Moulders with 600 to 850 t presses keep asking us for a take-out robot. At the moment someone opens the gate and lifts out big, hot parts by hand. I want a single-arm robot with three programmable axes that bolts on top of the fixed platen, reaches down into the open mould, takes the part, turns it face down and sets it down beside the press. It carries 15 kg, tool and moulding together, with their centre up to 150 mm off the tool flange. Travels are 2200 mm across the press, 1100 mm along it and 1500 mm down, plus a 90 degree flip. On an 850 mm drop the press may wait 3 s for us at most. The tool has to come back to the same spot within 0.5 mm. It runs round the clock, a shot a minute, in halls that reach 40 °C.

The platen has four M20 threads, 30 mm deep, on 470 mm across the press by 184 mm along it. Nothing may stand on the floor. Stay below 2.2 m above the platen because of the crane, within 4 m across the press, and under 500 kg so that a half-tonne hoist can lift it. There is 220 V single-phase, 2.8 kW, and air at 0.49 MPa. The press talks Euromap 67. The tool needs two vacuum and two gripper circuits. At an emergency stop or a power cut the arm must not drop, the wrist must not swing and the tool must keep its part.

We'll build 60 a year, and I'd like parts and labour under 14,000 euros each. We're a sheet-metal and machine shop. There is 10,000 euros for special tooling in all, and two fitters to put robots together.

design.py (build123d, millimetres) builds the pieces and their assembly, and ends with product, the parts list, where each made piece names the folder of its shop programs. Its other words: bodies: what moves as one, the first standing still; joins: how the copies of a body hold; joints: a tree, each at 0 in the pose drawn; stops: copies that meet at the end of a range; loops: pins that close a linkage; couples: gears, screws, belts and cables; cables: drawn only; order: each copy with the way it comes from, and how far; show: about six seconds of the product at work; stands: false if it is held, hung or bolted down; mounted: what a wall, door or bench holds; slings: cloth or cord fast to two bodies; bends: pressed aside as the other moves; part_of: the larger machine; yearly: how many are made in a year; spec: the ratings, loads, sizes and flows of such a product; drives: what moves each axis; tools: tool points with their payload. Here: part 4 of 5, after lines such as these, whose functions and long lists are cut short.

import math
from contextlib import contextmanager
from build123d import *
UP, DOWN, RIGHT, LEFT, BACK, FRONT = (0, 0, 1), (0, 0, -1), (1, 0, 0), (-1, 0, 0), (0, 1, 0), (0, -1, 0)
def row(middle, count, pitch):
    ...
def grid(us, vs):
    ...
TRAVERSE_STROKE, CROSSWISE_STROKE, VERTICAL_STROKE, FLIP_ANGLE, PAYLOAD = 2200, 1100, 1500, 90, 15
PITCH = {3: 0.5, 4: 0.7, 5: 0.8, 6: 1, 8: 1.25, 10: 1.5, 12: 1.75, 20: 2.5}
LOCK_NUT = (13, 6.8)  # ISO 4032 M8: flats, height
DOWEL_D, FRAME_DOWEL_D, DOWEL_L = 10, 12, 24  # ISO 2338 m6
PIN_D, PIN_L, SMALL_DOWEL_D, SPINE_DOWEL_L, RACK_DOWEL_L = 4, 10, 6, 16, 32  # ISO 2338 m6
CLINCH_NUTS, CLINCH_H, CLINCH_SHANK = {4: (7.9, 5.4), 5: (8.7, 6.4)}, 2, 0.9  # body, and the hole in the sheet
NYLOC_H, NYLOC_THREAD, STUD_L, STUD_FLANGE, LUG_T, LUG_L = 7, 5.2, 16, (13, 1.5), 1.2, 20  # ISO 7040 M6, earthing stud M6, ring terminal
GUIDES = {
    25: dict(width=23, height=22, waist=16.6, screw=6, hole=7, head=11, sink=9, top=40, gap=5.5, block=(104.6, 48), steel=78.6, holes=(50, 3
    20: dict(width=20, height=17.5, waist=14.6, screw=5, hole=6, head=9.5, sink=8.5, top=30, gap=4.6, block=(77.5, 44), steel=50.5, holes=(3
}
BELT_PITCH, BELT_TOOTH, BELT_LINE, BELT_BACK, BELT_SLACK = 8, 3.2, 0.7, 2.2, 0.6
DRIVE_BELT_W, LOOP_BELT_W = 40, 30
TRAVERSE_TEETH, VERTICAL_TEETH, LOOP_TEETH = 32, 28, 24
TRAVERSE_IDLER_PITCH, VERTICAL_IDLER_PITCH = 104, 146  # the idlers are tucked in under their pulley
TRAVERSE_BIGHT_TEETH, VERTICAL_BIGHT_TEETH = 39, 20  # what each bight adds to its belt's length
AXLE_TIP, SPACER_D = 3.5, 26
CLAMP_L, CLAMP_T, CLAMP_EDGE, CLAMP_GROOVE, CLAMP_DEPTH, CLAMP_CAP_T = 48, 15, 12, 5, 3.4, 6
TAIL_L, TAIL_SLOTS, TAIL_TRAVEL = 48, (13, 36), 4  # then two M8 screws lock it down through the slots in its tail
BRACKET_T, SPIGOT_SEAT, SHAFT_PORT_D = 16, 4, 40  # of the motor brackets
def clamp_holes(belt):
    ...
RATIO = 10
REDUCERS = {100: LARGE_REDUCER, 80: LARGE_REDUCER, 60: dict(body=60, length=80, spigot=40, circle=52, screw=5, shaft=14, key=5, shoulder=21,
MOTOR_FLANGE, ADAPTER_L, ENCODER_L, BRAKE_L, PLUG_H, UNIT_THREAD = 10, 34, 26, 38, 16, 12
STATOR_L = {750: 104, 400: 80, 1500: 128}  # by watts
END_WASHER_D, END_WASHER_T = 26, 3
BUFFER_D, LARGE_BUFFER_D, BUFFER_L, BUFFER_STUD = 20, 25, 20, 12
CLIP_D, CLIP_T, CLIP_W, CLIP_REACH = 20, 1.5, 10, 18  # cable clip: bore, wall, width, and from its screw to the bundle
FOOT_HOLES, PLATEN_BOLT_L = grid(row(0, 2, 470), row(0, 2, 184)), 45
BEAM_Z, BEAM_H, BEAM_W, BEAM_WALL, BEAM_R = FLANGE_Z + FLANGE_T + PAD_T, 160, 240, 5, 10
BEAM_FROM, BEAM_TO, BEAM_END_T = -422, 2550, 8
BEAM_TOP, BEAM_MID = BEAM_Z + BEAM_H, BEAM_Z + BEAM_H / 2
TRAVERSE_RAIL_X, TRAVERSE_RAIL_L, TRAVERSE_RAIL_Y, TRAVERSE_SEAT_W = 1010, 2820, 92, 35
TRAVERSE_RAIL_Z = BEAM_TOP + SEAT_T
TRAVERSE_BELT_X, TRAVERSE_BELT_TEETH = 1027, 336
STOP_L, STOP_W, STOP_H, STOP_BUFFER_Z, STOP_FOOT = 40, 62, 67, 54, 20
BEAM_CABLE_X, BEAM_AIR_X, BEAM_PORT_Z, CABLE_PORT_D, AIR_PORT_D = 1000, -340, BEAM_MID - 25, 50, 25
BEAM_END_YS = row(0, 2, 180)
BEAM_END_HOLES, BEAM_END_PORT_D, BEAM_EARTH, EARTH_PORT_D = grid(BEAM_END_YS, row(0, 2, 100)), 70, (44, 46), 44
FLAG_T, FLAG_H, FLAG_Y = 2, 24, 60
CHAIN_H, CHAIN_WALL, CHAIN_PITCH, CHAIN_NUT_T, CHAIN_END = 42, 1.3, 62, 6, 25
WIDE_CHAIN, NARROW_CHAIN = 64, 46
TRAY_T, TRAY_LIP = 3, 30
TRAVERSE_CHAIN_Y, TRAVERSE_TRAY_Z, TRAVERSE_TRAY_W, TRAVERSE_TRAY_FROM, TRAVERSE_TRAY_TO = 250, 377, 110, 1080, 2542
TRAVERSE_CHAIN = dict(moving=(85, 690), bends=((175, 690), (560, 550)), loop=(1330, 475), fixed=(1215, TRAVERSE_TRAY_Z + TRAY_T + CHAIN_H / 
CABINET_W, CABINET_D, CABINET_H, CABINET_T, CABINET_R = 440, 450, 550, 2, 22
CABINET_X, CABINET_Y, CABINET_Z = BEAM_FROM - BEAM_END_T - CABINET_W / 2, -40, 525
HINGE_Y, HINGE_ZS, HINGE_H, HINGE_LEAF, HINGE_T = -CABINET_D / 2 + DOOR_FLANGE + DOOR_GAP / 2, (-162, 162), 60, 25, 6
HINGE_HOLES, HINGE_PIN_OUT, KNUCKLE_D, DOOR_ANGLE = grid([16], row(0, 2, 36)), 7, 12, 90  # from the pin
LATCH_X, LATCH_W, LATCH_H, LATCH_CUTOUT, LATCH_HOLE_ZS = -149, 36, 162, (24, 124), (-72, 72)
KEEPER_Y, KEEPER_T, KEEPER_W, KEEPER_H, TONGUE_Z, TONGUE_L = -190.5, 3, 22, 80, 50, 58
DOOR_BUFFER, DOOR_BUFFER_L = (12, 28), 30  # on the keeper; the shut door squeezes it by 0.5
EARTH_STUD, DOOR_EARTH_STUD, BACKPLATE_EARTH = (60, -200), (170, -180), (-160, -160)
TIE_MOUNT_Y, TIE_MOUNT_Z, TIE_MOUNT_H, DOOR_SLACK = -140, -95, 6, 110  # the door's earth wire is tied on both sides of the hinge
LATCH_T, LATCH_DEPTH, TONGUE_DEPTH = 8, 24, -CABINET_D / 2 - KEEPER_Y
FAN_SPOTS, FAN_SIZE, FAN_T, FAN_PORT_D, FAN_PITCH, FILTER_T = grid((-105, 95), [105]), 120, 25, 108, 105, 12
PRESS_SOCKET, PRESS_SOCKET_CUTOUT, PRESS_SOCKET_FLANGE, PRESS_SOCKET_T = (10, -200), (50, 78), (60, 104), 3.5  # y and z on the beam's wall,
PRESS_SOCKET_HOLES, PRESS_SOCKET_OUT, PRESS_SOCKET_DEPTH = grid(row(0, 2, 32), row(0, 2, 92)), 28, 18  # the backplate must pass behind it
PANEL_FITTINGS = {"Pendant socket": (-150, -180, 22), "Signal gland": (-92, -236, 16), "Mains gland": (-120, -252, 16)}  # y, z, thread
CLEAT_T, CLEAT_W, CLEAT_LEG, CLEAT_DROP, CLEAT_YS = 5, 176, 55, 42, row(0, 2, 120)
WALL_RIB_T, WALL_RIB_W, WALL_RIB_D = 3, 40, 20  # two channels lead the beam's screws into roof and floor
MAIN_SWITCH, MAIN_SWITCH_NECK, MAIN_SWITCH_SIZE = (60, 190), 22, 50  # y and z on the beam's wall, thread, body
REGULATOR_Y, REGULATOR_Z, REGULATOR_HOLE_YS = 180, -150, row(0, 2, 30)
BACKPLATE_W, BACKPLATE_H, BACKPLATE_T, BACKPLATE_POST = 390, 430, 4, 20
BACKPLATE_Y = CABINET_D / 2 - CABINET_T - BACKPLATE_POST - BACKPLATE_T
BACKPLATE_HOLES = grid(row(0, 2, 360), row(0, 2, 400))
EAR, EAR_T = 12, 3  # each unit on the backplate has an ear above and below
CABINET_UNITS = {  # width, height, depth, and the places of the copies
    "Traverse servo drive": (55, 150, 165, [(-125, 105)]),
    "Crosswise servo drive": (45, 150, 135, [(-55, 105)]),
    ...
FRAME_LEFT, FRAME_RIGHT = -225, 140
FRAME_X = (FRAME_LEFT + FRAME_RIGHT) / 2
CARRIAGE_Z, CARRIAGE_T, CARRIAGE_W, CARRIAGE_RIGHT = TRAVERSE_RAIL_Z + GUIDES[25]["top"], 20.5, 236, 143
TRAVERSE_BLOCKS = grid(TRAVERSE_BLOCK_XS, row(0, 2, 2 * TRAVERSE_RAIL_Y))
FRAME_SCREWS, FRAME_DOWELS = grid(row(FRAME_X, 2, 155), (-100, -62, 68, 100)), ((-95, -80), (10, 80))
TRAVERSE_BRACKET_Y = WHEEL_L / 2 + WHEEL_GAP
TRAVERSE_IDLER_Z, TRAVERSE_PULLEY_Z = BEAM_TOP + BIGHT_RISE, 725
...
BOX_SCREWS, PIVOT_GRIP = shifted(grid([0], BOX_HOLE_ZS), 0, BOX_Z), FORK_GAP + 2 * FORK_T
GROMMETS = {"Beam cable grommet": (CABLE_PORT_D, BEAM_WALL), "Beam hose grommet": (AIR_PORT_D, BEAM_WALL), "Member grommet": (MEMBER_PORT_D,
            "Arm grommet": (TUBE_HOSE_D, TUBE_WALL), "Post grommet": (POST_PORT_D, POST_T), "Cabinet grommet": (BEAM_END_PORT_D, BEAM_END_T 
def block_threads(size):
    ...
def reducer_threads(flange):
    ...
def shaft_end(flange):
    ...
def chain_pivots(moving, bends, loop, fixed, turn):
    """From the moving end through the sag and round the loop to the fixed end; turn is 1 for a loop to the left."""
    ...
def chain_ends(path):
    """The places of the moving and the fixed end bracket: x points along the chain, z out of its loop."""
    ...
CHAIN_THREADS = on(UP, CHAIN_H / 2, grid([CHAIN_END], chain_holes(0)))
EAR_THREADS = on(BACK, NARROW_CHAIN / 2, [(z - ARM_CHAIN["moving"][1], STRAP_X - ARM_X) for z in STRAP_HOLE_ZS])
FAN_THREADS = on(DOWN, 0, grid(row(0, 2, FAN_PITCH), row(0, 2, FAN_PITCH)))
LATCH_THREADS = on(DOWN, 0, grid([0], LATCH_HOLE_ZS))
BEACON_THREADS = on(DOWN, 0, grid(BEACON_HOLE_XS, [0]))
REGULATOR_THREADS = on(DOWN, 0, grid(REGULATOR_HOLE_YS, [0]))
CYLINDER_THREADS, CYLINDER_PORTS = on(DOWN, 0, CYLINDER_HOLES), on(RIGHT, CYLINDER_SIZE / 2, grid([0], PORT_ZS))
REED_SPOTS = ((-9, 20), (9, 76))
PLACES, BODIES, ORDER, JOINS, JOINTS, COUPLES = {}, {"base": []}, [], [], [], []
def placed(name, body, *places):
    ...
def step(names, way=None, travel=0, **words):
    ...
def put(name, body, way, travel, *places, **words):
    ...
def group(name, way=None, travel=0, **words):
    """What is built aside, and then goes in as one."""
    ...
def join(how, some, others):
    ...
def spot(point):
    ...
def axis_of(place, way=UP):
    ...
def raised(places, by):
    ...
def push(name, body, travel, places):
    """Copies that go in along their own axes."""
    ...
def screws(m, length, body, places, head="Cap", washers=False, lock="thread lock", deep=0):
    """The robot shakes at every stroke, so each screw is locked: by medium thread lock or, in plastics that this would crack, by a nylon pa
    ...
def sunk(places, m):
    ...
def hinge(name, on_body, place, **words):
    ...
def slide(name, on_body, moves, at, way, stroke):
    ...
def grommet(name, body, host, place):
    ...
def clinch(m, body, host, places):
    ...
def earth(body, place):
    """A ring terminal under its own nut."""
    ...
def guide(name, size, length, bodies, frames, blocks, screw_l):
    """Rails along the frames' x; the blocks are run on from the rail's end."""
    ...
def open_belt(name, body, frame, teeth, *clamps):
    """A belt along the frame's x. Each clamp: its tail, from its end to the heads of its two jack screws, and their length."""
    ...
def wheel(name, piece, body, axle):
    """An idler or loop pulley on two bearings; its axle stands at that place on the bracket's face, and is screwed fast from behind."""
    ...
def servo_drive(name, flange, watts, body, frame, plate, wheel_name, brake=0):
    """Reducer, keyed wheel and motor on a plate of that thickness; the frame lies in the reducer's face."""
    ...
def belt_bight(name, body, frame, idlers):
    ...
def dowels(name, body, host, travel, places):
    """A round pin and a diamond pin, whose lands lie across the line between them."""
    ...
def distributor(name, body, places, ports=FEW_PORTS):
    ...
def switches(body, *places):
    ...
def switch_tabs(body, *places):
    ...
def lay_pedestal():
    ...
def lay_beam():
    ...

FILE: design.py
def lay_carriage():
    body = "carriage"
    slide("traverse", "base", body, (FRAME_X, -TRAVERSE_RAIL_Y, TRAVERSE_RAIL_Z), RIGHT, TRAVERSE_STROKE)
    plate = put("Carriage plate", body, UP, 100, Pos(0, 0, CARRIAGE_Z))
    screws(6, 20, body, on(UP, CARRIAGE_Z + 13, block_holes(25, TRAVERSE_BLOCKS)))
    switches(body, facing((CARRIAGE_RIGHT, FLAG_Y, TRAVERSE_SWITCH_Z), RIGHT, DOWN), facing((FRAME_LEFT, -FLAG_Y, TRAVERSE_SWITCH_Z), LEFT, DOWN))
    distributor("Carriage oil distributor", body, [CARRIAGE_DISTRIBUTOR], MANY_PORTS)
    dowels("Frame", body, plate, 40, on(UP, MEMBER_Z - DOWEL_L, FRAME_DOWELS))
    with group("frame", UP, 200):
        base = put("Frame base", body, None, 0, Pos(0, 0, BASE_Z))
        members = [put(f"{side} member", body, UP, 50, Pos(x, 0, MEMBER_MID))[0] for side, x in zip(("Left", "Right"), MEMBER_XS)]
        join("weld", members, base + put("Frame end plate", body, FRONT, 50, Pos(FRAME_X, FRAME_TIP, MEMBER_MID)))
        for member, x in zip(members, MEMBER_XS):
            join("weld", [member], put("Crosswise rail seat", body, UP, 50, Pos(x, 0, MEMBER_TOP)))
        join("weld", members[:1], put("Rack ledge", body, RIGHT, 50, Pos(LEDGE_X, RACK_Y, RACK_Z)))
    screws(10, 30, body, on(UP, MEMBER_Z, FRAME_SCREWS))
    with group("traverse drive", UP, 200):
        put("Traverse motor bracket", body, None, 0, Pos(FRAME_X, TRAVERSE_BRACKET_Y, TRAVERSE_PULLEY_Z))
        axles = on(FRONT, TRAVERSE_BRACKET_Y, grid(row(FRAME_X, 2, TRAVERSE_IDLER_PITCH), [TRAVERSE_IDLER_Z]))
        idlers = [(name, wheel(name, "Idler", body, axle)) for name, axle in zip(("left idler", "right idler"), axles)]
        servo_drive("traverse", 80, 750, body, TRAVERSE_DRIVE, BRACKET_T, "pulley")
    screws(8, 30, body, on(UP, MEMBER_Z + SHOULDER_H, SHOULDER_SCREWS))
    belt_bight("traverse", body, Pos(FRAME_X, 0, BEAM_TOP), idlers)
    join("press", push("Datum pin", body, 20, on(UP, MEMBER_TOP, shifted(CROSSWISE_PINS, MEMBER_XS[0]))), ["Crosswise rail seat-1"])
    guide("Crosswise", 20, CROSSWISE_RAIL_L, (body, "saddle"), [facing((x, CROSSWISE_RAIL_Y, CROSSWISE_RAIL_Z), UP, BACK) for x in MEMBER_XS], {y - CROSSWISE_RAIL_Y for x, y in CROSSWISE_BLOCKS}, 20)
    put("Rack", body, RIGHT, 50, Pos(RACK_X, RACK_Y, RACK_Z))
    screws(6, 25, body, sunk(on(UP, RACK_Z + RACK_SIZE, shifted(grid([RACK_HOLE_IN], RACK_HOLES), RACK_X, RACK_Y)), 6))
    join("press", push("Rack dowel", body, 50, on(UP, RACK_Z + RACK_SIZE - RACK_DOWEL_L, shifted(grid([RACK_HOLE_IN], RACK_DOWELS), RACK_X, RACK_Y))), ["Rack ledge-1"])
    front, rear = facing((MEMBER_XS[0], FRAME_TIP + BUMPER_L, CROSSWISE_RAIL_Z), UP, FRONT), facing((REAR_BUMPER_X, REAR_BUMPER_Y, MEMBER_Z), UP, BACK)
    push("Crosswise stop", body, 50, [front])
    for hole, level, length in zip(BUMPER_HOLES, (BUMPER_FOOT, BUMPER_H), (20, 60)):
        screws(8, length, body, within(front, on(UP, level, [hole])))
    push("Crosswise rear stop", body, 50, [rear])
    screws(8, 30, body, on(UP, MEMBER_Z + STOP_FOOT, REAR_BUMPER_SCREWS))
    push("Large buffer", body, 20, within(front, on(LEFT, 0, [(BUMPER_OFFSET, BUMPER_BUFFER_Z)])) + within(rear, on(LEFT, 0, [(0, STOP_BUFFER_Z)])))
    grommet("Member grommet", body, members[:1], *on(LEFT, FRAME_LEFT, [(MEMBER_PORT_Y, MEMBER_PORT_Z)]))
    join("press", put("Member bush", body, BACK, 30, Pos(MEMBER_XS[0], BASE_W / 2, MEMBER_MID)), members[:1])
    put("Crosswise tray", body, DOWN, 60, Pos(FRAME_LEFT, 0, CROSSWISE_TRAY_Z))
    screws(4, 8, body, on(LEFT, FRAME_LEFT - TRAY_T, grid(CROSSWISE_TRAY_HOLES, [CROSSWISE_TRAY_Z + CROSSWISE_TRAY_HOLE_Z])), "Button")
    switch_tabs(body, *[facing((FRAME_RIGHT - MEMBER_W, y, CROSSWISE_TAB_Z), LEFT, UP) for y in CROSSWISE_TAB_YS])
    put("Oil pump", body, UP, 150, Pos(PUMP_X, 0, BASE_Z))
    screws(6, 16, body, on(UP, BASE_Z + 4, shifted(PUMP_HOLES, PUMP_X)))


def lay_first_stage():
    body = "first stage"
    put("First stage", body, None, 0, Pos(STAGE_X, STAGE_Y, STAGE_FROM))
    guide("First stage", 20, MAIN_RAIL_L, (body, "saddle"), [facing((ARM_X, STAGE_REAR, MAIN_RAIL_Z), BACK, UP)], [z - MAIN_RAIL_Z for z in MAIN_BLOCK_ZS], 20)
    guide("Second stage", 20, FRONT_RAIL_L, (body, "second stage"), [facing((ARM_X, STAGE_FRONT, FRONT_RAIL_Z), FRONT, UP)], [z - FRONT_RAIL_Z for z in FRONT_BLOCK_ZS], 20)
    for name, bracket in zip(("lower", "upper"), LOOP_BRACKETS):
        with group(f"{name} loop bracket", FRONT, 50):
            put("Loop bracket", body, None, 0, bracket)
            wheel(f"{name} loop pulley", "Loop pulley", body, facing(bracket.position - Vector(0, TENSIONER_T, 0), FRONT, RIGHT))
    screws(8, 35, body, on(FRONT, STAGE_FRONT - TENSIONER_SEAT, TENSIONER_SCREWS[:2]), washers=True)
    # The endless belt goes over both pulleys while the upper bracket is loose; the jack screw draws it tight, and the bracket is locked last.
    put("Doubling belt", body, None, 0, Pos(LOOP_X + BELT_SLACK, LOOP_Y, LOOP_ZS[0]), in_place="wound")
    put("Bottom cap", body, DOWN, 30, Pos(0, 0, STAGE_FROM - STAGE_CAP_T))
    put("Top cap", body, UP, 30, Pos(0, 0, STAGE_TO))
    screws(8, 30, body, on(DOWN, STAGE_FROM - STAGE_CAP_T, STAGE_CAP_SCREWS) + on(UP, STAGE_TO + STAGE_CAP_T, STAGE_CAP_SCREWS))
    screws(6, 50, body, on(UP, STAGE_TO + STAGE_CAP_T, [LOOP_JACK]))
    screws(8, 35, body, on(FRONT, STAGE_FRONT - TENSIONER_SEAT, TENSIONER_SCREWS[2:]), washers=True)
    switch_tabs(body, facing((STAGE_X - STAGE_W / 2, STAGE_Y, ARM_DOWN_TAB_Z), LEFT, DOWN))
    clamps = (0, STAGE_CAP_T, 30), (TAIL_L, VERTICAL_TAIL_Z - TAIL_L - STAGE_FROM + STAGE_CAP_T, 35)
    open_belt("Vertical belt", body, facing((VERTICAL_BELT_X, STAGE_REAR, STAGE_TO - VERTICAL_BELT_L / 2), BACK, UP), VERTICAL_BELT_TEETH, *clamps)


def lay_second_stage():
    body = "second stage"
    slide("second stage", "first stage", body, (ARM_X, STAGE_FRONT, FRONT_BLOCK_ZS[0]), DOWN, VERTICAL_STROKE / 2)
    put("Carrier", body, FRONT, 100, Pos(0, CARRIER_Y, 0))
    screws(5, 8, body, on(FRONT, CARRIER_Y + CARRIER_T - 2.8, block_holes(20, grid([ARM_X], FRONT_BLOCK_ZS), True)))
    put("Loop clamp", body, None, 0, facing((CARRIER_FACE + BELT_BACK + CLAMP_T, LOOP_Y, LOOP_CLAMP_ZS[0]), LEFT, UP), path=[[5, 0, 0], [0, -80, 0]])
    screws(5, 25, body, sunk(on(LEFT, ARM_X + TUBE_SIZE / 2, CARRIER_CLAMP_SCREWS), 5))
    tube = put("Second stage", body, FRONT, 100, Pos(ARM_X, TUBE_Y, TUBE_FROM))
    screws(5, 16, body, sunk(on(RIGHT, CARRIER_FACE, CARRIER_SCREWS), 5))
    grommet("Arm grommet", body, tube, *on(BACK, CARRIER_Y, [(ARM_X, TUBE_HOSE_Z)]))
    put("Second stage cap", body, UP, 30, Pos(ARM_X, TUBE_Y, TUBE_TO))
    screws(6, 25, body, sunk(on(UP, TUBE_TO + TUBE_CAP_T, shifted(TUBE_PORTS, ARM_X, TUBE_Y)), 6))
    put("Chain strap", body, FRONT, 30, Pos(STRAP_X, ARM_FRONT, TUBE_TO))
    screws(4, 12, body, on(FRONT, ARM_FRONT - STRAP_T, STRAP_SCREWS[:2]), "Button")
    switch_tabs(body, facing((ARM_X - TUBE_SIZE / 2, ARM_TAB_Y, ARM_SWITCH_Z), LEFT, FRONT))
    put("Wrist adapter", body, DOWN, 30, WRIST * Pos(0, 0, FORK_TOP))
    screws(6, 16, body, within(WRIST, sunk(on(DOWN, FORK_TOP, TUBE_PORTS), 6)))

def lay_saddle():
    body = "saddle"
    slide("crosswise", "carriage", body, (MEMBER_XS[0], CROSSWISE_BLOCKS[0][1], CROSSWISE_RAIL_Z), FRONT, CROSSWISE_STROKE)
    slide("vertical", body, "first stage", (ARM_X, STAGE_REAR, MAIN_BLOCK_ZS[0]), DOWN, VERTICAL_STROKE / 2)
    with group("saddle with arm", path=[[2.5, 0, 0], [0, 0, 600]]):
        plate = put("Saddle plate", body, None, 0, Pos(0, 0, SADDLE_Z))
        join("press", push("Spine dowel", body, 20, on(FRONT, SPINE_REAR + SPINE_DOWEL_L / 2, grid(SPINE_DOWEL_XS, [SADDLE_MID]))), plate)
        put("Spine", body, FRONT, 200, Pos(0, SPINE_Y, 0))
        screws(8, 25, body, sunk(on(FRONT, SPINE_Y, grid(SPINE_SCREW_XS, [SADDLE_MID])), 8))
        put("Spine brace", body, BACK, 100, Pos(BRACE_X, 0, 0))
        screws(6, 25, body, sunk(on(FRONT, SPINE_Y, BRACE_SCREWS) + on(UP, SADDLE_TOP, BRACE_TOP_SCREWS), 6))
        push("Buffer", body, 20, on(UP, SPINE_TO, [(ARM_X, SPINE_Y + SPINE_T / 2)]) + on(DOWN, SPINE_FROM, [(ARM_X, SPINE_Y + SPINE_T / 2)]))
        put("Vertical motor bracket", body, RIGHT, 100, Pos(VERTICAL_BRACKET_X, VERTICAL_PULLEY_Y, VERTICAL_PULLEY_Z))
        screws(8, 25, body, sunk(on(DOWN, SADDLE_Z, BRACKET_FOOT_SCREWS), 8))
        screws(6, 20, body, sunk(on(RIGHT, VERTICAL_BRACKET_X + BRACKET_T, BRACKET_SIDE_SCREWS), 6))
        push("Cable clip", body, 30, SADDLE_CLIPS + BRACE_CLIPS)
        screws(4, 10, body, raised(SADDLE_CLIPS + BRACE_CLIPS, CLIP_T), "Button", lock="nylon patch")
        with group("arm", FRONT, 200):
            lay_first_stage()
            lay_second_stage()
        screws(5, 20, body, sunk(on(BACK, SPINE_REAR, block_holes(20, grid([ARM_X], MAIN_BLOCK_ZS), True)), 5))
        axles = on(RIGHT, VERTICAL_BRACKET_X + BRACKET_T, grid([VERTICAL_IDLER_Y], row(VERTICAL_PULLEY_Z, 2, VERTICAL_IDLER_PITCH)))
        idlers = [(name, wheel(name, "Idler", body, axle)) for name, axle in zip(("lower idler", "upper idler"), axles)]
        put("Belt anchor", body, RIGHT, 60, Pos(ANCHOR_X, 0, LOOP_CLAMP_ZS[1]))
        put("Loop clamp", body, None, 0, facing((ANCHOR_X - BELT_BACK - CLAMP_T, LOOP_Y, LOOP_CLAMP_ZS[1]), RIGHT, UP), path=[[-5, 0, 0], [0, -80, 0]])
        screws(5, 25, body, on(RIGHT, ANCHOR_X + ANCHOR_T, [(LOOP_Y + v, LOOP_CLAMP_ZS[1] + u) for u, v in clamp_holes(LOOP_BELT_W)]))
        put("Saddle cheek", body, RIGHT, 60, Pos(NOTCH_RIGHT, 0, 0))
        screws(6, 25, body, sunk(on(UP, SADDLE_TOP, CHEEK_SCREWS), 6))
        screws(6, 20, body, sunk(on(RIGHT, NOTCH_RIGHT + CHEEK_T, ANCHOR_HOLES), 6))
        with group("crosswise drive", DOWN, 100):
            put("Crosswise motor mount", body, None, 0, Pos(PINION_X, PINION_Y, MOUNT_Z))
            servo_drive("crosswise", 60, 400, body, CROSSWISE_DRIVE, MOUNT_SHELF, "pinion")
        screws(8, 35, body, on(UP, SADDLE_TOP, MOUNT_SCREWS), washers=True)
        switches(body, *[facing((CROSSWISE_SWITCH_X, y, SADDLE_Z), DOWN, RIGHT) for y in CROSSWISE_SWITCH_YS])
    screws(5, 20, body, sunk(on(UP, SADDLE_TOP, block_holes(20, CROSSWISE_BLOCKS, True)), 5))
    servo_drive("vertical", 100, 1500, body, VERTICAL_DRIVE, BRACKET_T, "pulley", BRAKE_L)
    belt_bight("vertical", body, facing((VERTICAL_BELT_X, STAGE_REAR, VERTICAL_PULLEY_Z), BACK, UP), idlers)
    put("Pulley guard", body, RIGHT, 100, Pos(GUARD_X, 0, SADDLE_TOP))
    screws(5, 10, body, on(UP, SADDLE_TOP + GUARD_T, GUARD_SCREWS), "Button")
    put("Switch bar", body, FRONT, 60, Pos(0, SADDLE_FRONT, 0))
    screws(5, 20, body, on(FRONT, SADDLE_FRONT - BAR_T, grid(BAR_SCREW_XS, [SADDLE_MID])))
    switches(body, facing((ARM_SWITCH_X, SADDLE_FRONT - BAR_T, ARM_SWITCH_Z), FRONT, RIGHT), Pos(ARM_DOWN_SWITCH_X, STAGE_Y, SADDLE_TOP))
    with group("chain post", UP, 200):
        post = put("Chain post", body, None, 0, Pos(POST_X, 0, POST_Z))
        clinch(5, body, post, on(RIGHT, POST_X + POST_T, POST_DISTRIBUTOR_SCREWS))
        join("weld", post, put("Post foot", body, DOWN, 30, Pos(0, 0, SADDLE_TOP)) + put("Chain shelf", body, LEFT, 50, Pos(POST_X, 0, SHELF_Z)))
        grommet("Post grommet", body, post, *on(BACK, POST_YS[1], shifted([POST_PORT], POST_X, POST_Z)))
    screws(6, 20, body, on(UP, POST_Z, POST_SCREWS))
    distributor("Oil distributor", body, DISTRIBUTORS)
    put("Arm cover", "first stage", FRONT, 120, Pos())
    screws(5, 10, "first stage", on(FRONT, ARM_FRONT, grid([COVER_FRONT_X], COVER_ZS)) + on(RIGHT, COVER_RIGHT, grid(COVER_SIDE_YS, COVER_ZS)), "Button")


def lay_wrist():
    body, barrel, pivot = "second stage", WRIST * facing((0, 0, HEAD_Z), DOWN, LEFT), WRIST * Pos(0, PIVOT_Y, PIVOT_Z)
    trunnion, crank = WRIST * Pos(0, 0, TRUNNION_Z), pivot * Pos(0, CRANK_Y, CRANK_Z)
    both_sides = lambda place, x: within(place, on(LEFT, -x, [(0, 0)]) + on(RIGHT, x, [(0, 0)]))

    def cheek(name, way, x):
        with group(name.lower(), way, 40):
            plate = put(name, body, None, 0, pivot * Pos(x, 0, 0))
            join("press", push("Trunnion bush", body, 20, within(trunnion, on(RIGHT, x, [(0, 0)]))), plate)
            join("press", push("Datum pin", body, 20, within(WRIST, on(UP, FORK_TOP - PIN_L / 2, [FORK_PINS[x > 0]]))), plate)

    with group("wrist", DOWN, 100):
        head = put("Wrist head", "cylinder", None, 0, WRIST * Pos(0, 0, HEAD_Z))
        join("press", push("Trunnion pin", "cylinder", 30, both_sides(trunnion, HEAD_L / 2 - TRUNNION_SEAT)), head)
        reeds = placed("Reed switch", "cylinder", *[barrel * Pos(x, -CYLINDER_SIZE / 2, z) for x, z in REED_SPOTS])
        step(placed("Flip cylinder", "cylinder", barrel) + placed("Flip cylinder rod", "rod", barrel * Pos(0, 0, RESERVE)) + reeds, DOWN, 50)
        screws(8, 20, "cylinder", within(WRIST, sunk(on(UP, HEAD_Z + HEAD_T, CYLINDER_HOLES), 8)))
        with group("rod end", DOWN, 30):
            put("Rod end, thread lock", "rod", None, 0, crank)
            put("Rod nut", "rod", UP, 30, crank * Pos(0, 0, EYE_L - THIN_NUT[1]))
        with group("flip block", DOWN, 60):
            flip = put("Flip block", "flip", None, 0, pivot)
            join("press", push("Flanged bush", "flip", 30, both_sides(pivot, FLIP_W / 2)), flip)
        push("Crank pin", "flip", 90, within(crank, on(RIGHT, -CRANK_PIN_L / 2, [(0, 0)])))
        push("Pin screw, thread lock", "flip", 15, [crank * Pos(CRANK_SCREW_X, 0, DOWEL_D / 2 + SET_SCREW_L)])
        cheek("Left wrist cheek", LEFT, -FORK_GAP / 2 - FORK_T)
        bars = [pivot * Pos(0, *TIES[0]), pivot * Pos(0, *TIES[1]) * Rot(-90, 0, 0)]
        put("Stop bar", body, RIGHT, 100, *bars)
        cheek("Right wrist cheek", RIGHT, FORK_GAP / 2)
        screws(6, 20, body, within(pivot, on(LEFT, -PIVOT_GRIP / 2, TIES) + on(RIGHT, PIVOT_GRIP / 2, TIES)))
        pin = push("Flip pin", body, 120, [pivot * on(RIGHT, -PIVOT_GRIP / 2 - AXLE_TIP, [(0, 0)])[0]])
        join("snap", push("Pin circlip", body, 10, both_sides(pivot, PIVOT_GRIP / 2)), pin)
        tops = [bar * Pos(TIE_OFFSET, 0, STOP_SCREW_L - FLIP_DROP - level) for bar, level in zip(bars, (TIES[0][1], TIES[1][0]))]
        for name, bar, top in zip(("down stop", "out stop"), bars, tops):
            with group(name, axis_of(bar, DOWN), STOP_SCREW_L + 5):
                put("Stop screw", body, None, 0, top)
                put("Lock nut", body, axis_of(bar), 30, bar * Pos(TIE_OFFSET, 0, -TIE_SIZE / 2 - LOCK_NUT[1]))
        put("Tool plate", "flip", DOWN, 30, pivot * Pos(0, 0, -FLIP_DROP))
        screws(6, 16, "flip", within(pivot, sunk(on(DOWN, -FLIP_DROP - TOOL_T, TOOL_SCREWS), 6)))
        push("Flow control", "cylinder", 30, [facing(port.position, LEFT, UP) for port in within(barrel, CYLINDER_PORTS)])
        push("Vacuum generator", body, 30, [WRIST * facing((PIVOT_GRIP / 2, y, EJECTOR_Z), RIGHT, BACK) for y in EJECTOR_YS])
        push("Tool outlets", body, 30, [WRIST * facing((PIVOT_GRIP / 2, 0, OUTLET_Z), RIGHT, BACK)])
        screws(4, 30, body, within(WRIST, on(RIGHT, PIVOT_GRIP / 2 + EJECTOR_T, EJECTOR_SCREWS + OUTLET_SCREWS)))
        push("Switch box", body, 30, [SWITCH_BOX])
        screws(4, 25, body, within(WRIST, on(LEFT, -PIVOT_GRIP / 2 - BOX_SIZE[2], BOX_SCREWS)), lock="nylon patch")
    screws(6, 25, body, within(WRIST, on(UP, ADAPTER_TOP, FORK_HOLES)))
    hinge("flip", body, facing(pivot.position, LEFT), range=[0, FLIP_ANGLE])
    hinge("cylinder", body, facing(trunnion.position, RIGHT), range=[-1, 6])
    slide("rod", "cylinder", "rod", barrel.position, DOWN, CYLINDER_STROKE - RESERVE)


def lay_chains():
    put("Chain hanger", "carriage", UP, 100, Pos(MEMBER_XS[1], 0, MEMBER_TOP))
    screws(4, 10, "carriage", on(UP, MEMBER_TOP + HANGER_T, grid([MEMBER_XS[1]], HANGER_HOLE_YS)), "Button")
    for name, (path, frame, fixed, moving) in CHAINS.items():
        (head, foot), arm = within(frame, chain_ends(path)), name == "Arm chain"
        ends = placed("Arm chain head" if arm else "Wide chain end", moving, head) + placed("Arm chain foot" if arm else "Wide chain end", fixed, foot)
        # A drag chain is rolled out in its tray and screwed on at both ends
        step(placed(name, fixed if arm else moving, frame) + ends, in_place="threaded")
        m, length, plate = {"Traverse chain": (5, 12, HANGER_T), "Crosswise chain": (5, 8, POST_T), "Arm chain": (4, 10, STRAP_T)}[name]
        screws(m, length, moving, within(head, raised(EAR_THREADS if arm else CHAIN_THREADS, plate)), "Button")
        screws(5, 8, fixed, within(foot, raised(CHAIN_THREADS, POST_T if arm else TRAY_T)), "Button")


def lay_hood():
    body, top = "carriage", MEMBER_TOP + DECK_T
    deck = put("Deck", body, UP, 100, Pos(0, 0, MEMBER_TOP))
    screws(4, 8, body, on(UP, top, DECK_SCREWS), "Button")
    grommet("Deck grommet", body, deck, Pos(*DECK_PORT[:2], top))
    put("Valve manifold", body, UP, 100, Pos(MANIFOLD_X, MANIFOLD_Y, top))
    screws(4, 30, body, on(UP, top + MANIFOLD_H, shifted(MANIFOLD_HOLES, MANIFOLD_X, MANIFOLD_Y)))
    posts = on(UP, top, shifted(BOARD_HOLES, BOARD_X, BOARD_Y))
    push("Board standoff", body, 20, posts)
    put("Junction board", body, UP, 50, Pos(BOARD_X, BOARD_Y, top + BOARD_POST))
    screws(3, 6, body, raised(posts, BOARD_POST + BOARD_T))
    with group("hood", UP, 400):
        wrap = put("Hood wrap", body, None, 0, Pos())
        for way, x in ((LEFT, FRAME_LEFT - HOOD_T), (RIGHT, FRAME_RIGHT)):
            join("weld", wrap, put("Hood side", body, way, 30, Pos(x, 0, 0)))
        beacon = Pos(BEACON_X, BEACON_Y, HOOD_TOP)
        step([placed(f"Beacon {name}", body, beacon * Pos(0, 0, sum(BEACON_HS[:k])))[0] for k, name in enumerate(("base", "lens", "cap"))], UP, 50)
        screws(4, 10, body, within(beacon, raised(BEACON_THREADS, HOOD_T)), "Button", lock="nylon patch")
    screws(4, 8, body, on(LEFT, FRAME_LEFT - HOOD_T, [HOOD_SCREW]) + on(RIGHT, FRAME_RIGHT + HOOD_T, [HOOD_SCREW]) + on(BACK, HOOD_REAR, DECK_LIP_SCREWS), "Button")


def lay_cabinet():
    x, y, t, body = CABINET_W / 2, CABINET_D / 2, CABINET_T, "base"
    put("Cabinet cleat", body, DOWN, 60, Pos(BEAM_FROM - BEAM_END_T, 0, BEAM_Z))
    screws(5, 10, body, on(DOWN, BEAM_Z - CLEAT_T, CLEAT_SCREWS), "Button")
    with group("cabinet", LEFT, 100):
        walls = put("Cabinet body", body, None, 0, CABINET) + put("Fan wall", body, LEFT, 50, CABINET)
        clinch(4, body, walls[:1], within(CABINET, on(LEFT, x - t, hinge_screws(1) + PRESS_SOCKET_SCREWS)))
        join("weld", walls[:1], walls[1:] + push("Earth stud", body, 20, EARTH_STUDS[1:2]))
        ribs = put("Wall rib", body, LEFT, 60, *[CABINET * Pos(x - t, BEAM_IN_CABINET[0] + v, 0) for v in BEAM_END_YS])
        join("weld", walls[:1], ribs)
        join("weld", walls + ribs, put("Cabinet lid", body, UP, 100, CABINET) + put("Cabinet lid", body, DOWN, 100, CABINET * Rot(0, 180, 0)))
        keeper = CABINET * Pos(t - x, KEEPER_Y, TONGUE_Z)
        join("weld", walls[1:], put("Door keeper", body, FRONT, 60, keeper))
        push("Door buffer", body, 20, within(keeper, on(FRONT, -KEEPER_T, [DOOR_BUFFER])))
        put("Nyloc nut", body, None, 0, *within(keeper, on(BACK, 0, [DOOR_BUFFER])), path=[[0, 15, 0], [60, 0, 0], [0, -120, 0]])
        press_socket = CABINET * facing((x, *PRESS_SOCKET), RIGHT, BACK)
        push("Press socket", body, 30, [press_socket])
        screws(4, 8, body, within(press_socket, on(UP, PRESS_SOCKET_T, PRESS_SOCKET_HOLES)), "Button", deep=PRESS_SOCKET_OUT)
    screws(8, 16, body, within(CABINET, on(LEFT, x - t - WALL_RIB_T, CABINET_SCREWS)), washers=True, deep=2 * WALL_RIB_D)
    screws(5, 8, body, within(CABINET, on(LEFT, x - t, CABINET_CLEAT_SCREWS)), "Button")
    grommet("Cabinet grommet", body, ["Beam end plate-1"], *within(CABINET, on(LEFT, x - t, [BEAM_IN_CABINET])))
    for lug in EARTH_LUGS[:2]:
        earth(body, lug)
    join("glue", push("Cable tie mount", body, 20, TIE_MOUNTS[:1]), walls[:1])
    regulator = CABINET * facing((x, REGULATOR_Y, REGULATOR_Z), RIGHT, BACK)
    put("Filter regulator", body, RIGHT, 20, regulator)
    screws(5, 10, body, within(regulator, raised(REGULATOR_THREADS, t)), "Button")
    for name, (*at, thread) in PANEL_FITTINGS.items():
        push(name, body, 30, within(CABINET, on(RIGHT, x, [at])))
        push(f"Panel nut M{thread}", body, 20, within(CABINET, on(LEFT, x - t, [at])))
    push("Backplate post", body, 30, within(CABINET, on(FRONT, y - t, BACKPLATE_HOLES)))
    screws(6, 10, body, within(CABINET, on(BACK, y, BACKPLATE_HOLES)), "Button")
    with group("backplate", FRONT, 500):
        put("Backplate", body, None, 0, CABINET * Pos(0, BACKPLATE_Y, 0))
        push("Earth screw", body, 20, within(CABINET, on(BACK, BACKPLATE_Y + BACKPLATE_T, [BACKPLATE_EARTH])))
        earth(body, EARTH_LUGS[3])
        for name, (*_, spots) in CABINET_UNITS.items():
            push(name, body, 30, [CABINET * facing((u, BACKPLATE_Y, v), FRONT, RIGHT) for u, v in spots])
        screws(4, 8, body, within(CABINET, on(FRONT, BACKPLATE_Y - EAR_T, UNIT_SCREWS)), "Button")
    screws(6, 10, body, within(CABINET, on(FRONT, BACKPLATE_Y, BACKPLATE_HOLES)), "Button")
    put("Main switch", body, None, 0, CABINET * facing((x - t, *MAIN_SWITCH), RIGHT, BACK), path=[[-35, 0, 0], [0, -500, 0]])
    push("Main switch handle", body, 20, [CABINET * facing((x, *MAIN_SWITCH), RIGHT, UP)])
    for at in FAN_SPOTS[::-1]:
        put("Fan", body, None, 0, CABINET * facing((t - x, *at), RIGHT, BACK), path=[[30, 0, 0], [0, -500, 0]])
    push("Fan filter", body, 30, [CABINET * facing((-x, *at), LEFT, FRONT) for at in FAN_SPOTS])
    screws(4, 30, body, within(CABINET, on(LEFT, -x - FILTER_T, FAN_SCREWS)), lock="nylon patch")
    latch, pins = CABINET * facing((LATCH_X, -y, 0), FRONT, RIGHT), [CABINET * Pos(x + HINGE_PIN_OUT, HINGE_Y, z) for z in HINGE_ZS]
    with group("door", path=[[13, 0, 0], [0, -200, 0]]):
        door = put("Door", "door", None, 0, CABINET)
        clinch(4, "door", door, within(CABINET, on(LEFT, x - t, hinge_screws(-1))))
        join("weld", door, push("Earth stud", "door", 20, EARTH_STUDS[2:]))
        earth("door", EARTH_LUGS[2])
        join("glue", push("Cable tie mount", "door", 20, TIE_MOUNTS[1:]), door)
        step(placed("Latch", "door", latch) + placed("Latch handle", "latch", latch * Pos(0, TONGUE_Z, 0)), FRONT, 60)
        screws(4, 8, "door", within(latch, raised(LATCH_THREADS, t)), "Button")
        put("Latch tongue", "latch", BACK, 20, latch * Pos(0, TONGUE_Z, TONGUE_DEPTH))
    for pin in pins:
        step(placed("Hinge", body, pin) + placed("Hinge door leaf", "door", pin), RIGHT, 30)
    for side, owner in ((1, body), (-1, "door")):
        screws(4, 8, owner, within(CABINET, on(RIGHT, x + HINGE_T - 2.5, hinge_screws(side))), "Button")
    hinge("door", body, pins[0], range=[0, DOOR_ANGLE], after={"latch": 90}, holds_by="hand")
    hinge("latch", "door", latch * Pos(0, TONGUE_Z, 0), range=[0, 90], holds_by=["Latch-1", "Latch handle-1"])


CABINET, WRIST = Pos(CABINET_X, CABINET_Y, CABINET_Z), Pos(ARM_X, TUBE_Y, 0)
EARTH_STUDS = [  # beam, cabinet, door
    facing((BEAM_FROM - BEAM_END_T, BEAM_EARTH[0], BEAM_MID + BEAM_EARTH[1]), LEFT, DOWN),
    CABINET * facing((CABINET_W / 2 - CABINET_T, *EARTH_STUD), LEFT, DOWN),
    CABINET * facing((DOOR_EARTH_STUD[0], CABINET_T - CABINET_D / 2, DOOR_EARTH_STUD[1]), BACK, UP)]
EARTH_LUGS = raised(EARTH_STUDS, STUD_FLANGE[1]) + [CABINET * facing((BACKPLATE_EARTH[0], BACKPLATE_Y, BACKPLATE_EARTH[1]), FRONT, DOWN)]
TIE_MOUNTS = [CABINET * facing((CABINET_W / 2 - CABINET_T, TIE_MOUNT_Y, TIE_MOUNT_Z), LEFT, FRONT), CABINET * facing((DOOR_EARTH_STUD[0], CABINET_T - CABINET_D / 2, TIE_MOUNT_Z), BACK, DOWN)]
TRAVERSE_DRIVE = facing((FRAME_X, TRAVERSE_BRACKET_Y + BRACKET_T, TRAVERSE_PULLEY_Z), FRONT, UP)
CROSSWISE_DRIVE = facing((PINION_X, PINION_Y, MOUNT_Z), UP, RIGHT)
VERTICAL_DRIVE = facing((VERTICAL_BRACKET_X, VERTICAL_PULLEY_Y, VERTICAL_PULLEY_Z), RIGHT, UP)
DISTRIBUTORS = [Pos(DISTRIBUTOR_X, DISTRIBUTOR_Y, SADDLE_TOP), facing((POST_X, *POST_DISTRIBUTOR), LEFT, FRONT)]
CARRIAGE_DISTRIBUTOR = facing((CARRIAGE_DISTRIBUTOR_X, CARRIAGE_W / 2, CARRIAGE_Z + CARRIAGE_T / 2), BACK, UP)
SWITCH_BOX = WRIST * facing((-PIVOT_GRIP / 2, 0, BOX_Z), LEFT, FRONT)
CHAINS = {  # path, place, and the bodies at its fixed and its moving end
    "Traverse chain": (TRAVERSE_CHAIN, Pos(0, TRAVERSE_CHAIN_Y, 0), "base", "carriage"),
    "Crosswise chain": (CROSSWISE_CHAIN, Pos(CROSSWISE_CHAIN_X, 0, 0) * Rot(0, 0, 90), "carriage", "saddle"),
    "Arm chain": (ARM_CHAIN, Pos(0, ARM_CHAIN_Y, 0), "saddle", "second stage"),
}

lay_pedestal()
lay_beam()
lay_carriage()
lay_saddle()
lay_wrist()
lay_chains()
lay_hood()
lay_cabinet()


# ================================================================ what is made, and what is bought

WHITE, DARK, BLACK, BRIGHT, BLACKENED, ZINC = "#e9e9ef paint", "dark grey paint", "black anodised", "anodised aluminium", "blackened steel", "zinc steel"
STEEL, SHEET_STEEL, GALVANISED, C45 = "mild steel S235", "steel DC01", "galvanised steel DX51D", "steel C45"
ALUMINIUM, SHEET_ALUMINIUM, EXTRUSION = "aluminium 6061-T6", "aluminium 5052-H32", "aluminium 6063-T6"
MADE = {
    (STEEL, WHITE): ("Foot", "Pedestal side", "Pedestal web", "Pedestal rib", "Gusset rib", "Pedestal flange", "Beam", "Beam pad", "Beam end plate", "Tray bracket", "Frame base", "Left member",
                     "Right member", "Frame end plate", "Rack ledge", "Stop pad", "Bulkhead", "Chain hanger", "Post foot", "Chain strap"),
    (STEEL, DARK): ("Traverse rail seat", "Crosswise rail seat", "Cabinet cleat"),
    (SHEET_STEEL, WHITE): ("End cap wrap", "End cap cheek", "Traverse tray", "Crosswise tray", "Cabinet body", "Wall rib", "Fan wall", "Cabinet lid", "Door keeper", "Door", "Hood wrap", "Hood side",
                           "Chain post", "Chain shelf", "Pulley guard"),
    (SHEET_STEEL, ZINC): ("Origin flag", "Zone flag", "Switch tab"),
    (GALVANISED, ZINC): ("Backplate", "Deck"),
    (SHEET_ALUMINIUM, WHITE): ("Arm cover",),
    (EXTRUSION, BRIGHT): ("First stage", "Second stage"),
    (ALUMINIUM, BLACK): ("Carriage plate", "Traverse motor bracket", "Traverse stop", "Crosswise stop", "Crosswise rear stop", "Belt clamp", "Tensioning clamp", "Clamp cap", "Loop clamp",
                         "Switch bar", "Top cap", "Bottom cap", "Wrist head", "Flip block", "Tool plate"),
    (ALUMINIUM, BRIGHT): ("Saddle plate", "Spine", "Spine brace", "Vertical motor bracket", "Crosswise motor mount", "Saddle cheek", "Belt anchor", "Loop bracket", "Carrier", "Second stage cap",
                          "Wrist adapter", "Left wrist cheek", "Right wrist cheek", "Stop bar", "Idler", "Bearing spacer"),
    (C45, BLACKENED): ("Axle", "Flip pin"),
    ("FR4", "green plastic"): ("Junction board",),
}


def threads(places, m, depth, male=False, pitch=None):
    """Threads that run down from these places of a bought piece."""
    return [{"male": male, "d": m, "pitch": pitch or PITCH[m], "from": list(p.position), "to": list((p * Pos(0, 0, -depth)).position)} for p in places]


def bought(name, material, finish, grams=None, tapped=(), **words):
    return {"bought": name, "material": material, "finish": finish, **({"grams": grams} if grams else {}), **({"threads": tapped} if tapped else {}), **words}


def guide_pieces(name, size, length):
    spec, (kind, rating, grams_a_mm, block_grams) = GUIDES[size], {25: ("long", 32.7, 3.21, 690), 20: ("standard", 17.8, 2.21, 300)}[size]
    sold = f"profile rail and carriage {size}, {kind}, {length} long, {rating} kN"
    return {f"{name} rail": bought(sold, "bearing steel", BLACKENED, round(grams_a_mm * length)),
            f"{name} block": bought(sold, "bearing steel", "steel", block_grams, threads(block_threads(size), spec["screw"], spec["deep"]))}

def motor_pieces(name, flange, rating, grams):
    sold = f"AC servo motor 220 V {rating}, 3000 rpm, {flange} flange, with 17-bit encoder" + " and 24 V spring brake 8 N m" * (len(grams) > 3)
    parts = (("", "aluminium and steel", "black paint"), (" rotor", "steel", "steel"), (" encoder", "plastic", "black plastic"), (" brake", "steel", "black paint"))
    return {f"{name} motor{part}": bought(sold, material, finish, g) for (part, material, finish), g in zip(parts, grams)}


def reducer_pieces(name, flange, grams, output):
    reducer, (front, rear) = REDUCERS[flange], reducer_threads(flange)
    m, sold = reducer["screw"], f"planetary reducer {reducer['body']}, ratio {RATIO}, sealed, adapter for a motor flange of {flange}, {output}"
    return {f"{name} reducer": bought(sold, "aluminium and steel", "aluminium", grams, threads(front + rear, m, UNIT_THREAD)), f"{name} reducer input": bought(sold, "steel", "steel"),
            f"{name} reducer output": bought(sold, "steel", "steel", None, threads(on(UP, shaft_end(flange), [(0, 0)]), m, UNIT_THREAD + 2))}


def belt(name):
    return bought(f"timing belt HTD 8M, {name}, high-flex steel cord", "rubber", "black rubber", flexible=True)


def chain(width, tapped=(), **words):
    return bought(f"cable drag chain {CHAIN_H} x {width}, by the link, with end brackets and tie combs", "PA6", "#202024 plastic", None, tapped, **words)


def air_unit(name, grams, tapped=(), finish="aluminium"):
    return bought(name, "aluminium", finish, grams, tapped)


BELT_OUTPUT = "long shaft, output bearings for a belt's pull of 4 kN"
CYLINDER = f"compact air cylinder {CYLINDER_BORE} x {CYLINDER_STROKE}, double-acting, air-cushioned at both ends for 4.8 J, inside thread M10, with two reed switches 24 V"
BEACON, HINGE, LATCH = "LED beacon 24 V 2 W, red, 58 mm, with brass inserts", "cabinet hinge 50 x 60, zinc, with a stop at 90 degrees", "swing-handle cabinet lock with tongue and detent"
BOUGHT = {
    **{name: {"bought": {"Cap": "ISO4762 ", "Button": "ISO7380 "}[name.split()[0]] + name.split()[2].rstrip(",")} for name in PLACES if " screw M" in name},
    "Platen bolt": {"bought": f"ISO4762 M20x{PLATEN_BOLT_L}", "hosted": True},
    "Stop screw": bought("stop bolt M8 x 35 with a hardened flat head 13 x 5", "steel", BLACKENED, None, threads([Pos()], 8, STOP_SCREW_L - STOP_TIP_L, True)),
    "Rod end, thread lock": bought("rod end ISO 12240-4, male M10, bore 10, PTFE-lined", "steel", ZINC, 56, threads([Pos(0, 0, EYE_SHANK)], 10, EYE_THREAD, True)),
    "Rod nut": {"bought": "ISO4035 M10"}, "Pin screw, thread lock": {"bought": f"ISO4026 M4x{SET_SCREW_L}"},
    **{f"Clinch nut M{m}": {"bought": f"CLINCH M{m}"} for m in CLINCH_NUTS}, "Nyloc nut": {"bought": "ISO7040 M6"}, "Earth screw": {"bought": "ISO7380 M6x16"},
    "Earth stud": bought("earthing weld stud M6 x 16 with a contact flange of 13, copper plated", STEEL, "copper plated steel", 4.5, threads([Pos(0, 0, STUD_L)], 6, STUD_L - 2, True)),
    "Earth lug": bought("ring terminal M6 for 2.5 mm2, tinned copper", "copper", "tin"),
    "Cable tie mount": bought("self-adhesive cable tie mount 20 x 20, with its tie", "PA6", "white plastic"),
    "Cable clip": bought(f"P-clip for a bundle of {CLIP_D}, screw M4", "PA6", "black plastic"),
    "Trunnion bush": bought("wrapped composite bush 10 x 12 x 10", "mild steel strip with sintered bronze and PTFE lining", "tin-plated steel", 2.6),
    "Door buffer": bought("rubber buffer 20 x 30 with stud M6", "rubber", "black rubber", None, threads([Pos()], 6, BUFFER_STUD, True)),
    "Member bush": bought("ribbed tube insert 120 x 60 x 4, open", "LDPE", "black plastic"),
    "Lock nut": {"bought": "ISO4032 M8"}, "Washer": {"bought": "ISO7089 M8"},
    "Beam dowel": {"bought": f"ISO2338 {DOWEL_D}x{DOWEL_L}"}, "Frame dowel": {"bought": f"ISO2338 {FRAME_DOWEL_D}x{DOWEL_L}"},
    **{f"{name} diamond pin": bought(f"diamond locating pin {d} m6 x {DOWEL_L}, hardened and ground", "steel, hardened", "steel") for name, d in (("Beam", DOWEL_D), ("Frame", FRAME_DOWEL_D))},
    "Datum pin": {"bought": f"ISO2338 {PIN_D}x{PIN_L}"}, "Spine dowel": {"bought": f"ISO2338 {SMALL_DOWEL_D}x{SPINE_DOWEL_L}"}, "Rack dowel": {"bought": f"ISO2338 {SMALL_DOWEL_D}x{RACK_DOWEL_L}"},
    "Trunnion pin": {"bought": f"ISO2338 {DOWEL_D}x{DOWEL_L}"}, "Crank pin": {"bought": f"ISO2338 {DOWEL_D}x{CRANK_PIN_L}"},  # the crank pin in class h8
    "Bearing inner ring": {"bought": "BEARING 6004"}, "Bearing outer ring": {"bought": "BEARING 6004"},  # sealed on both sides
    "Axle circlip": bought("shaft circlip DIN 471 20 x 1.2, groove 19 x 1.3", "spring steel", BLACKENED),
    "Pin circlip": bought("shaft circlip DIN 471 16 x 1, groove 15.2 x 1.1", "spring steel", BLACKENED),
    "Flanged bush": bought("flanged sintered bush 16 x 22 x 16, flange 28 x 3", "sintered bronze SINT-A50, oil-soaked", "bronze", 24),
    "Key 6": bought("parallel key DIN6885 A 6 x 6 x 32, steel C45", C45, "bright steel", 8.68), "Key 5": bought("parallel key DIN6885 A 5 x 5 x 16, steel C45", C45, "bright steel", 2.93),
    **{f"Shaft end washer M{m}": bought(f"shaft end washer {END_WASHER_D} x {END_WASHER_T} for M{m}", "steel", BLACKENED) for m in (5, 6)},
    **{name: bought(f"polyurethane buffer {d} x {BUFFER_L} with stud M6", "rubber", "black rubber", None, threads([Pos()], 6, BUFFER_STUD, True)) for name, d in (("Buffer", BUFFER_D), ("Large buffer", LARGE_BUFFER_D))},
    **{name: bought(f"rubber grommet for a {hole} mm hole, {wall} mm panel", "rubber", "black rubber") for name, (hole, wall) in GROMMETS.items()},
    **guide_pieces("Traverse", 25, TRAVERSE_RAIL_L), **guide_pieces("Crosswise", 20, CROSSWISE_RAIL_L), **guide_pieces("First stage", 20, MAIN_RAIL_L), **guide_pieces("Second stage", 20, FRONT_RAIL_L),
    **motor_pieces("Traverse", 80, "750 W 2.39 N m", (2000, 800, 130)), **motor_pieces("Crosswise", 60, "400 W 1.27 N m", (850, 360, 80)), **motor_pieces("Vertical", 100, "1.5 kW 4.77 N m", (3250, 1300, 150, 1050)),
    **reducer_pieces("Traverse", 80, 1600, BELT_OUTPUT), **reducer_pieces("Crosswise", 60, 680, "long shaft"), **reducer_pieces("Vertical", 100, 1800, BELT_OUTPUT),
    **{f"{name} belt{part}": belt(f"{DRIVE_BELT_W} wide, open, one length of {teeth * BELT_PITCH} for run and bight")
       for name, teeth in (("Traverse", TRAVERSE_BELT_TEETH + TRAVERSE_BIGHT_TEETH), ("Vertical", VERTICAL_BELT_TEETH + VERTICAL_BIGHT_TEETH)) for part in ("", " bight")},
    "Doubling belt": belt(f"{LOOP_BELT_W} wide, endless, 2600 long"),
    "Traverse pulley": bought(f"timing pulley HTD 8M, {TRAVERSE_TEETH} teeth, flanged, bore 20 with keyway", "steel", BLACKENED),
    "Vertical pulley": bought(f"timing pulley HTD 8M, {VERTICAL_TEETH} teeth, flanged, bore 20 with keyway", "steel", BLACKENED),
    "Loop pulley": bought(f"toothed idler pulley HTD 8M, {LOOP_TEETH} teeth, flanged, bored for two 6004 bearings", "aluminium", "aluminium"),
    "Rack": bought(f"gear rack module {MODULE}, {RACK_SIZE} x {RACK_SIZE}, teeth hardened and ground, with mounting holes", "steel C45, hardened", BLACKENED),
    "Crosswise pinion": bought(f"spur gear module {MODULE}, {PINION_TEETH} teeth, hardened and ground, bore 14 with keyway", "steel C45, hardened", "steel"),
    "Traverse chain": chain(WIDE_CHAIN, flexible=True), "Crosswise chain": chain(WIDE_CHAIN, flexible=True), "Arm chain": chain(NARROW_CHAIN, flexible=True),
    "Wide chain end": chain(WIDE_CHAIN, threads(CHAIN_THREADS, 5, CHAIN_NUT_T)), "Arm chain foot": chain(NARROW_CHAIN, threads(CHAIN_THREADS, 5, CHAIN_NUT_T)),
    "Arm chain head": chain(NARROW_CHAIN, threads(EAR_THREADS, 4, CHAIN_NUT_T)),
    "Flip cylinder": air_unit(CYLINDER, 1080, threads(CYLINDER_THREADS, 8, 16) + threads(CYLINDER_PORTS, PORT_D, 7, pitch=0.907)),
    "Flip cylinder rod": bought(CYLINDER, "stainless steel", "stainless steel", 220, threads([Pos(0, 0, CYLINDER_L + ROD_OUT)], 10, ROD_THREAD)),
    "Reed switch": bought(CYLINDER, "plastic", "black plastic"),
    "Flow control": bought("one-way flow control valve G1/8, elbow for 6 mm hose", "brass", "nickel", None, threads([Pos()], PORT_D, 6, True, 0.907)),
    "Vacuum generator": air_unit("vacuum generator, 1.5 nozzle, with vacuum switch 24 V", 70, finish="dark grey plastic"),
    "Tool outlets": bought("manifold strip with two separate quick couplings for 6 mm hose", "aluminium", "nickel"),
    "Valve manifold": air_unit("manifold of one closed-centre 5/3 valve with two solenoids, two normally open 3/2 solenoid valves for vacuum and two normally closed ones for the grippers, 24 V 2.8 W, with inlet check valve, fittings and silencer", 1250),
    "Switch box": bought("passive sensor distribution box 24 V, six M8 sockets, M12 plug of 8 poles", "plastic", "black plastic", 45),
    "Filter regulator": air_unit("filter regulator G1/4, 5 micron, 0.4 to 0.6 MPa, with gauge and pressure switch 24 V", 380, threads(REGULATOR_THREADS, 5, 10)),
    "Oil pump": air_unit("hand oil pump with tank, 4 mm outlet", 450),
    "Oil distributor": air_unit("metering oil distributor, five ports for 4 mm line, with blanking plug, on its foot", 350, finish="nickel"),
    "Carriage oil distributor": air_unit("metering oil distributor, seven ports for 4 mm line, on its foot", 470, finish="nickel"),
    "Inductive switch": bought("inductive proximity switch 24 V, 18 square, range 5 mm", "plastic", "#f0500f plastic", 14),
    "Beacon base": bought(BEACON, "plastic", "#e6dfd8 plastic", None, threads(BEACON_THREADS, 4, 10)),
    "Beacon lens": bought(BEACON, "PC", "#d0141e plastic"), "Beacon cap": bought(BEACON, "plastic", "#e6dfd8 plastic"),
    "Board standoff": bought("hexagon standoff M3 x 10, male-female, brass", "brass", "brass", None, threads([Pos(0, 0, BOARD_POST)], 3, 7) + threads([Pos()], 3, 6, True)),
    "Backplate post": bought("hexagon standoff M6 x 20, female-female, steel", "steel", ZINC, None, threads([Pos(0, 0, BACKPLATE_POST)], 6, BACKPLATE_POST)),
    **{name: bought(sold, "plastic and metal", finish, grams) for name, sold, finish, grams in (
        ("Traverse servo drive", "servo drive 220 V 750 W, 5.5 A rated, 17 A peak, CANopen, with safe torque off, dynamic brake and 50 W braking resistor", "dark grey plastic", 1300),
        ("Crosswise servo drive", "servo drive 220 V 400 W, 2.8 A rated, 10 A peak, CANopen, with safe torque off, dynamic brake and 40 W braking resistor", "dark grey plastic", 900),
        ("Vertical servo drive", "servo drive 220 V 1.5 kW, 9.4 A rated, 28 A peak, CANopen, with safe torque off, dynamic brake, brake output and 100 W braking resistor", "dark grey plastic", 2100),
        ("Controller", "robot controller 24 V 12 W, CANopen, with Euromap 67 interface", "grey plastic", 600),
        ("Noise filter", "mains filter 250 V 20 A, with earth stud", "steel", 260), ("Breaker", "circuit breaker, two poles, 250 V 16 A", "white plastic", 220),
        ("Contactor", "contactor 250 V 18 A, coil 24 V, with mirror contact", "grey plastic", 380),
        ("Safety relay", "safety relay 24 V, three two-channel inputs, instant and delayed outputs, with contactor monitoring", "yellow plastic", 320),
        ("Power supply", "power supply 220 V to 24 V 6.5 A", "steel", 650), ("Terminal strip", "terminal strip 500 V 24 A, with earth terminals", "grey plastic", 380))},
    "Fan": bought("axial fan 120 x 120 x 25, 24 V 3 W, 135 m3/h, with threaded inserts", "plastic", "black plastic", 140, threads(FAN_THREADS, 4, FAN_T)),
    "Fan filter": bought("louvred fan filter 126 x 126", "ABS", "#e6e2da plastic"),
    "Main switch": bought("rotary main switch 250 V 25 A, two poles, central fixing M22", "PA6", "grey plastic", 130, threads([Pos(0, 0, CABINET_T + 8)], MAIN_SWITCH_NECK, 8, True, 1.5)),
    "Main switch handle": bought("padlockable handle for a main switch, central fixing M22", "PA6", "#c0281e plastic", 55, threads(on(DOWN, 0, [(0, 0)]), MAIN_SWITCH_NECK, 10, pitch=1.5)),
    **{name: bought(f"round panel socket M{thread}, 24 poles" if "socket" in name else f"cable gland M{thread} for the {name.split()[0].lower()} cable", "PA6" if name == "Mains gland" else "brass",
                    "black plastic" if name == "Mains gland" else "nickel", None, threads([Pos()], thread, 10, True, 1.5)) for name, (y, z, thread) in PANEL_FITTINGS.items()},
    "Press socket": bought("rectangular panel socket for Euromap 67, 50 poles, in a bulkhead housing with locking lever", "plastic and metal", "grey plastic", 250),
    **{f"Panel nut M{m}": bought(f"panel nut M{m} x 1.5", "brass", "nickel", None, threads([Pos(0, 0, 4)], m, 4, pitch=1.5)) for m in (16, 22)},
    "Hinge": bought(HINGE, "zinc", "black paint"), "Hinge door leaf": bought(HINGE, "zinc", "black paint"),
    "Latch": bought(LATCH, "zinc", "black paint", 300, threads(LATCH_THREADS, 4, LATCH_T - 1)), "Latch handle": bought(LATCH, "zinc", "black paint"),
    "Latch tongue": bought(LATCH, "steel", ZINC),
}
PIECES = {name: {"folder": name.lower().replace(" ", "_"), "material": material, "finish": finish} for (material, finish), names in MADE.items() for name in names} | BOUGHT
PIECES["Stop bar"]["threads"] = threads(on(UP, TIE_SIZE / 2, [(TIE_OFFSET, 0)]), 8, TIE_SIZE) + threads(on(LEFT, -FORK_GAP / 2, [(0, 0)]) + on(RIGHT, FORK_GAP / 2, [(0, 0)]), 6, 12)


# ================================================================ cables, hoses and oil lines

def run(body, *points):
    return [(body, Vector(p)) for p in points]


def lane(trunk, across, over):
    """The corners of one cable that runs beside others along a trunk."""
    ways = [(b - a).normalized() for (_, a), (_, b) in zip(trunk, trunk[1:])]
    side = ways[0].cross(Vector(UP) if abs(ways[0].Z) < 0.9 else Vector(RIGHT)).normalized()
    offset, corners = side * across + side.cross(ways[0]) * over, []
    for (body, point), a, b in zip(trunk, ways[:1] + ways, ways + ways[-1:]):
        mitre = offset - a * (offset.dot(b) / (1 + a.dot(b)))
        corners.append((body, point + mitre))
        offset = mitre - b * mitre.dot(b)
    return corners


def in_chain(name):
    """A trunk through a chain, from its fixed end to its moving end."""
    path, frame, fixed, moving = CHAINS[name]
    pivots = [(frame * Pos(p.X, 0, p.Y)).position for p in chain_pivots(**path)[::-1]]
    bent = [p for a, p, b in zip(pivots, pivots[1:], pivots[2:]) if (p - a).get_angle(b - p) > 2]
    return run(fixed, pivots[0], *bent[:3]) + run(moving, *bent[3:], pivots[-1])


def cable(d, finish, *parts):
    """Straight from corner to corner, and round each corner at a little over three diameters."""
    corners = [corner for part in parts for corner in part]
    ways = [(b - a) for (_, a), (_, b) in zip(corners, corners[1:])]
    through = [(*corners[0], ways[0])]
    for (body, point), a, b in zip(corners[1:], ways, ways[1:]):
        cut = min(max(3.3 * d * math.tan(math.radians(a.get_angle(b)) / 2), 2 * d), 0.48 * a.length, 0.48 * b.length)
        through += [(body, point - a.normalized() * cut, a), (body, point + b.normalized() * cut, b)]
    through.append((*corners[-1], ways[-1]))
    return {"d": d, "finish": finish, "through": [[body, [round(v, 1) for v in spot(point)], [round(v, 3) for v in way.normalized()]] for body, point, way in through]}


def terminal(name, side, across=0, out=205):
    """From a unit's upper (1) or lower (-1) terminals forward into the wiring's plane."""
    unit, _, copy = name.partition("-")
    _, h, d, spots = CABINET_UNITS[unit]
    x, z = spots[int(copy or 1) - 1]
    return run("base", *[(CABINET * Pos(x + across, BACKPLATE_Y - depth, z + side * (h / 2 - 9))).position for depth in (d, out)])


def fitting(name, u=0, v=0):
    (y, z), spread, mouth = (PRESS_SOCKET, 2, -PRESS_SOCKET_DEPTH) if name == "Press socket" else (PANEL_FITTINGS[name][:2], 1, 22)
    return run("base", *[(CABINET * Pos(CABINET_W / 2 + x, y + spread * u, z + spread * v)).position for x in (mouth, -60)])


def main_switch(side):
    y, z = MAIN_SWITCH
    return run("base", *[(CABINET * Pos(CABINET_W / 2 - CABINET_T - 30, y - MAIN_SWITCH_SIZE / 2 - out, z + 12 * side)).position for out in (0, 110 + 30 * side)])


def board_plug(at, rise=45):
    return run("carriage", *[(BOARD_X + at[0], BOARD_Y + at[1], DECK_TOP + BOARD_POST + BOARD_T + z) for z in (0, rise)])


def plug(body, frame, flange, watts, behind, *way_out):
    """Into a motor's plug that lies so far behind the stator's end, by way of any points given as offsets from the plug."""
    mouth = frame * Pos(flange / 2 + PLUG_H, 0, -REDUCERS[flange]["length"] - STATOR_L[watts] - behind)
    return run(body, *[mouth.position + Vector(v) for v in (*way_out, (0, 0, 0))])


DECK_TOP, MEMBER_LANE_X, RISER_Y = MEMBER_TOP + DECK_T, MEMBER_XS[0] + 4, -262
POWER, SIGNAL, HOSE, OIL = "black rubber", "dark grey plastic", "#d9d9d2 plastic", "clear"
BEAM_TRUNK = (run("base", (BEAM_FROM - 60, 0, BEAM_MID), (BEAM_AIR_X, 0, BEAM_MID), (BEAM_AIR_X + 200, 0, BEAM_PORT_Z), (BEAM_CABLE_X, 0, BEAM_PORT_Z), (BEAM_CABLE_X, TRAVERSE_CHAIN_Y, BEAM_PORT_Z),
                  (BEAM_CABLE_X + 110, TRAVERSE_CHAIN_Y, TRAVERSE_CHAIN["fixed"][1])) + in_chain("Traverse chain"))
TURN_Z = TRAVERSE_CHAIN["moving"][1]
BEHIND_MOTOR = run("carriage", (45, TRAVERSE_CHAIN_Y, TURN_Z), (0, 306, TURN_Z))
TO_MEMBER = BEHIND_MOTOR + run("carriage", (MEMBER_LANE_X, 306, TURN_Z), (MEMBER_LANE_X, 200, MEMBER_PORT_Z))
DECK_TRUNK = run("carriage", (*DECK_PORT[:2], DECK_TOP + 70), (*DECK_PORT[:2], DECK_TOP - 40))
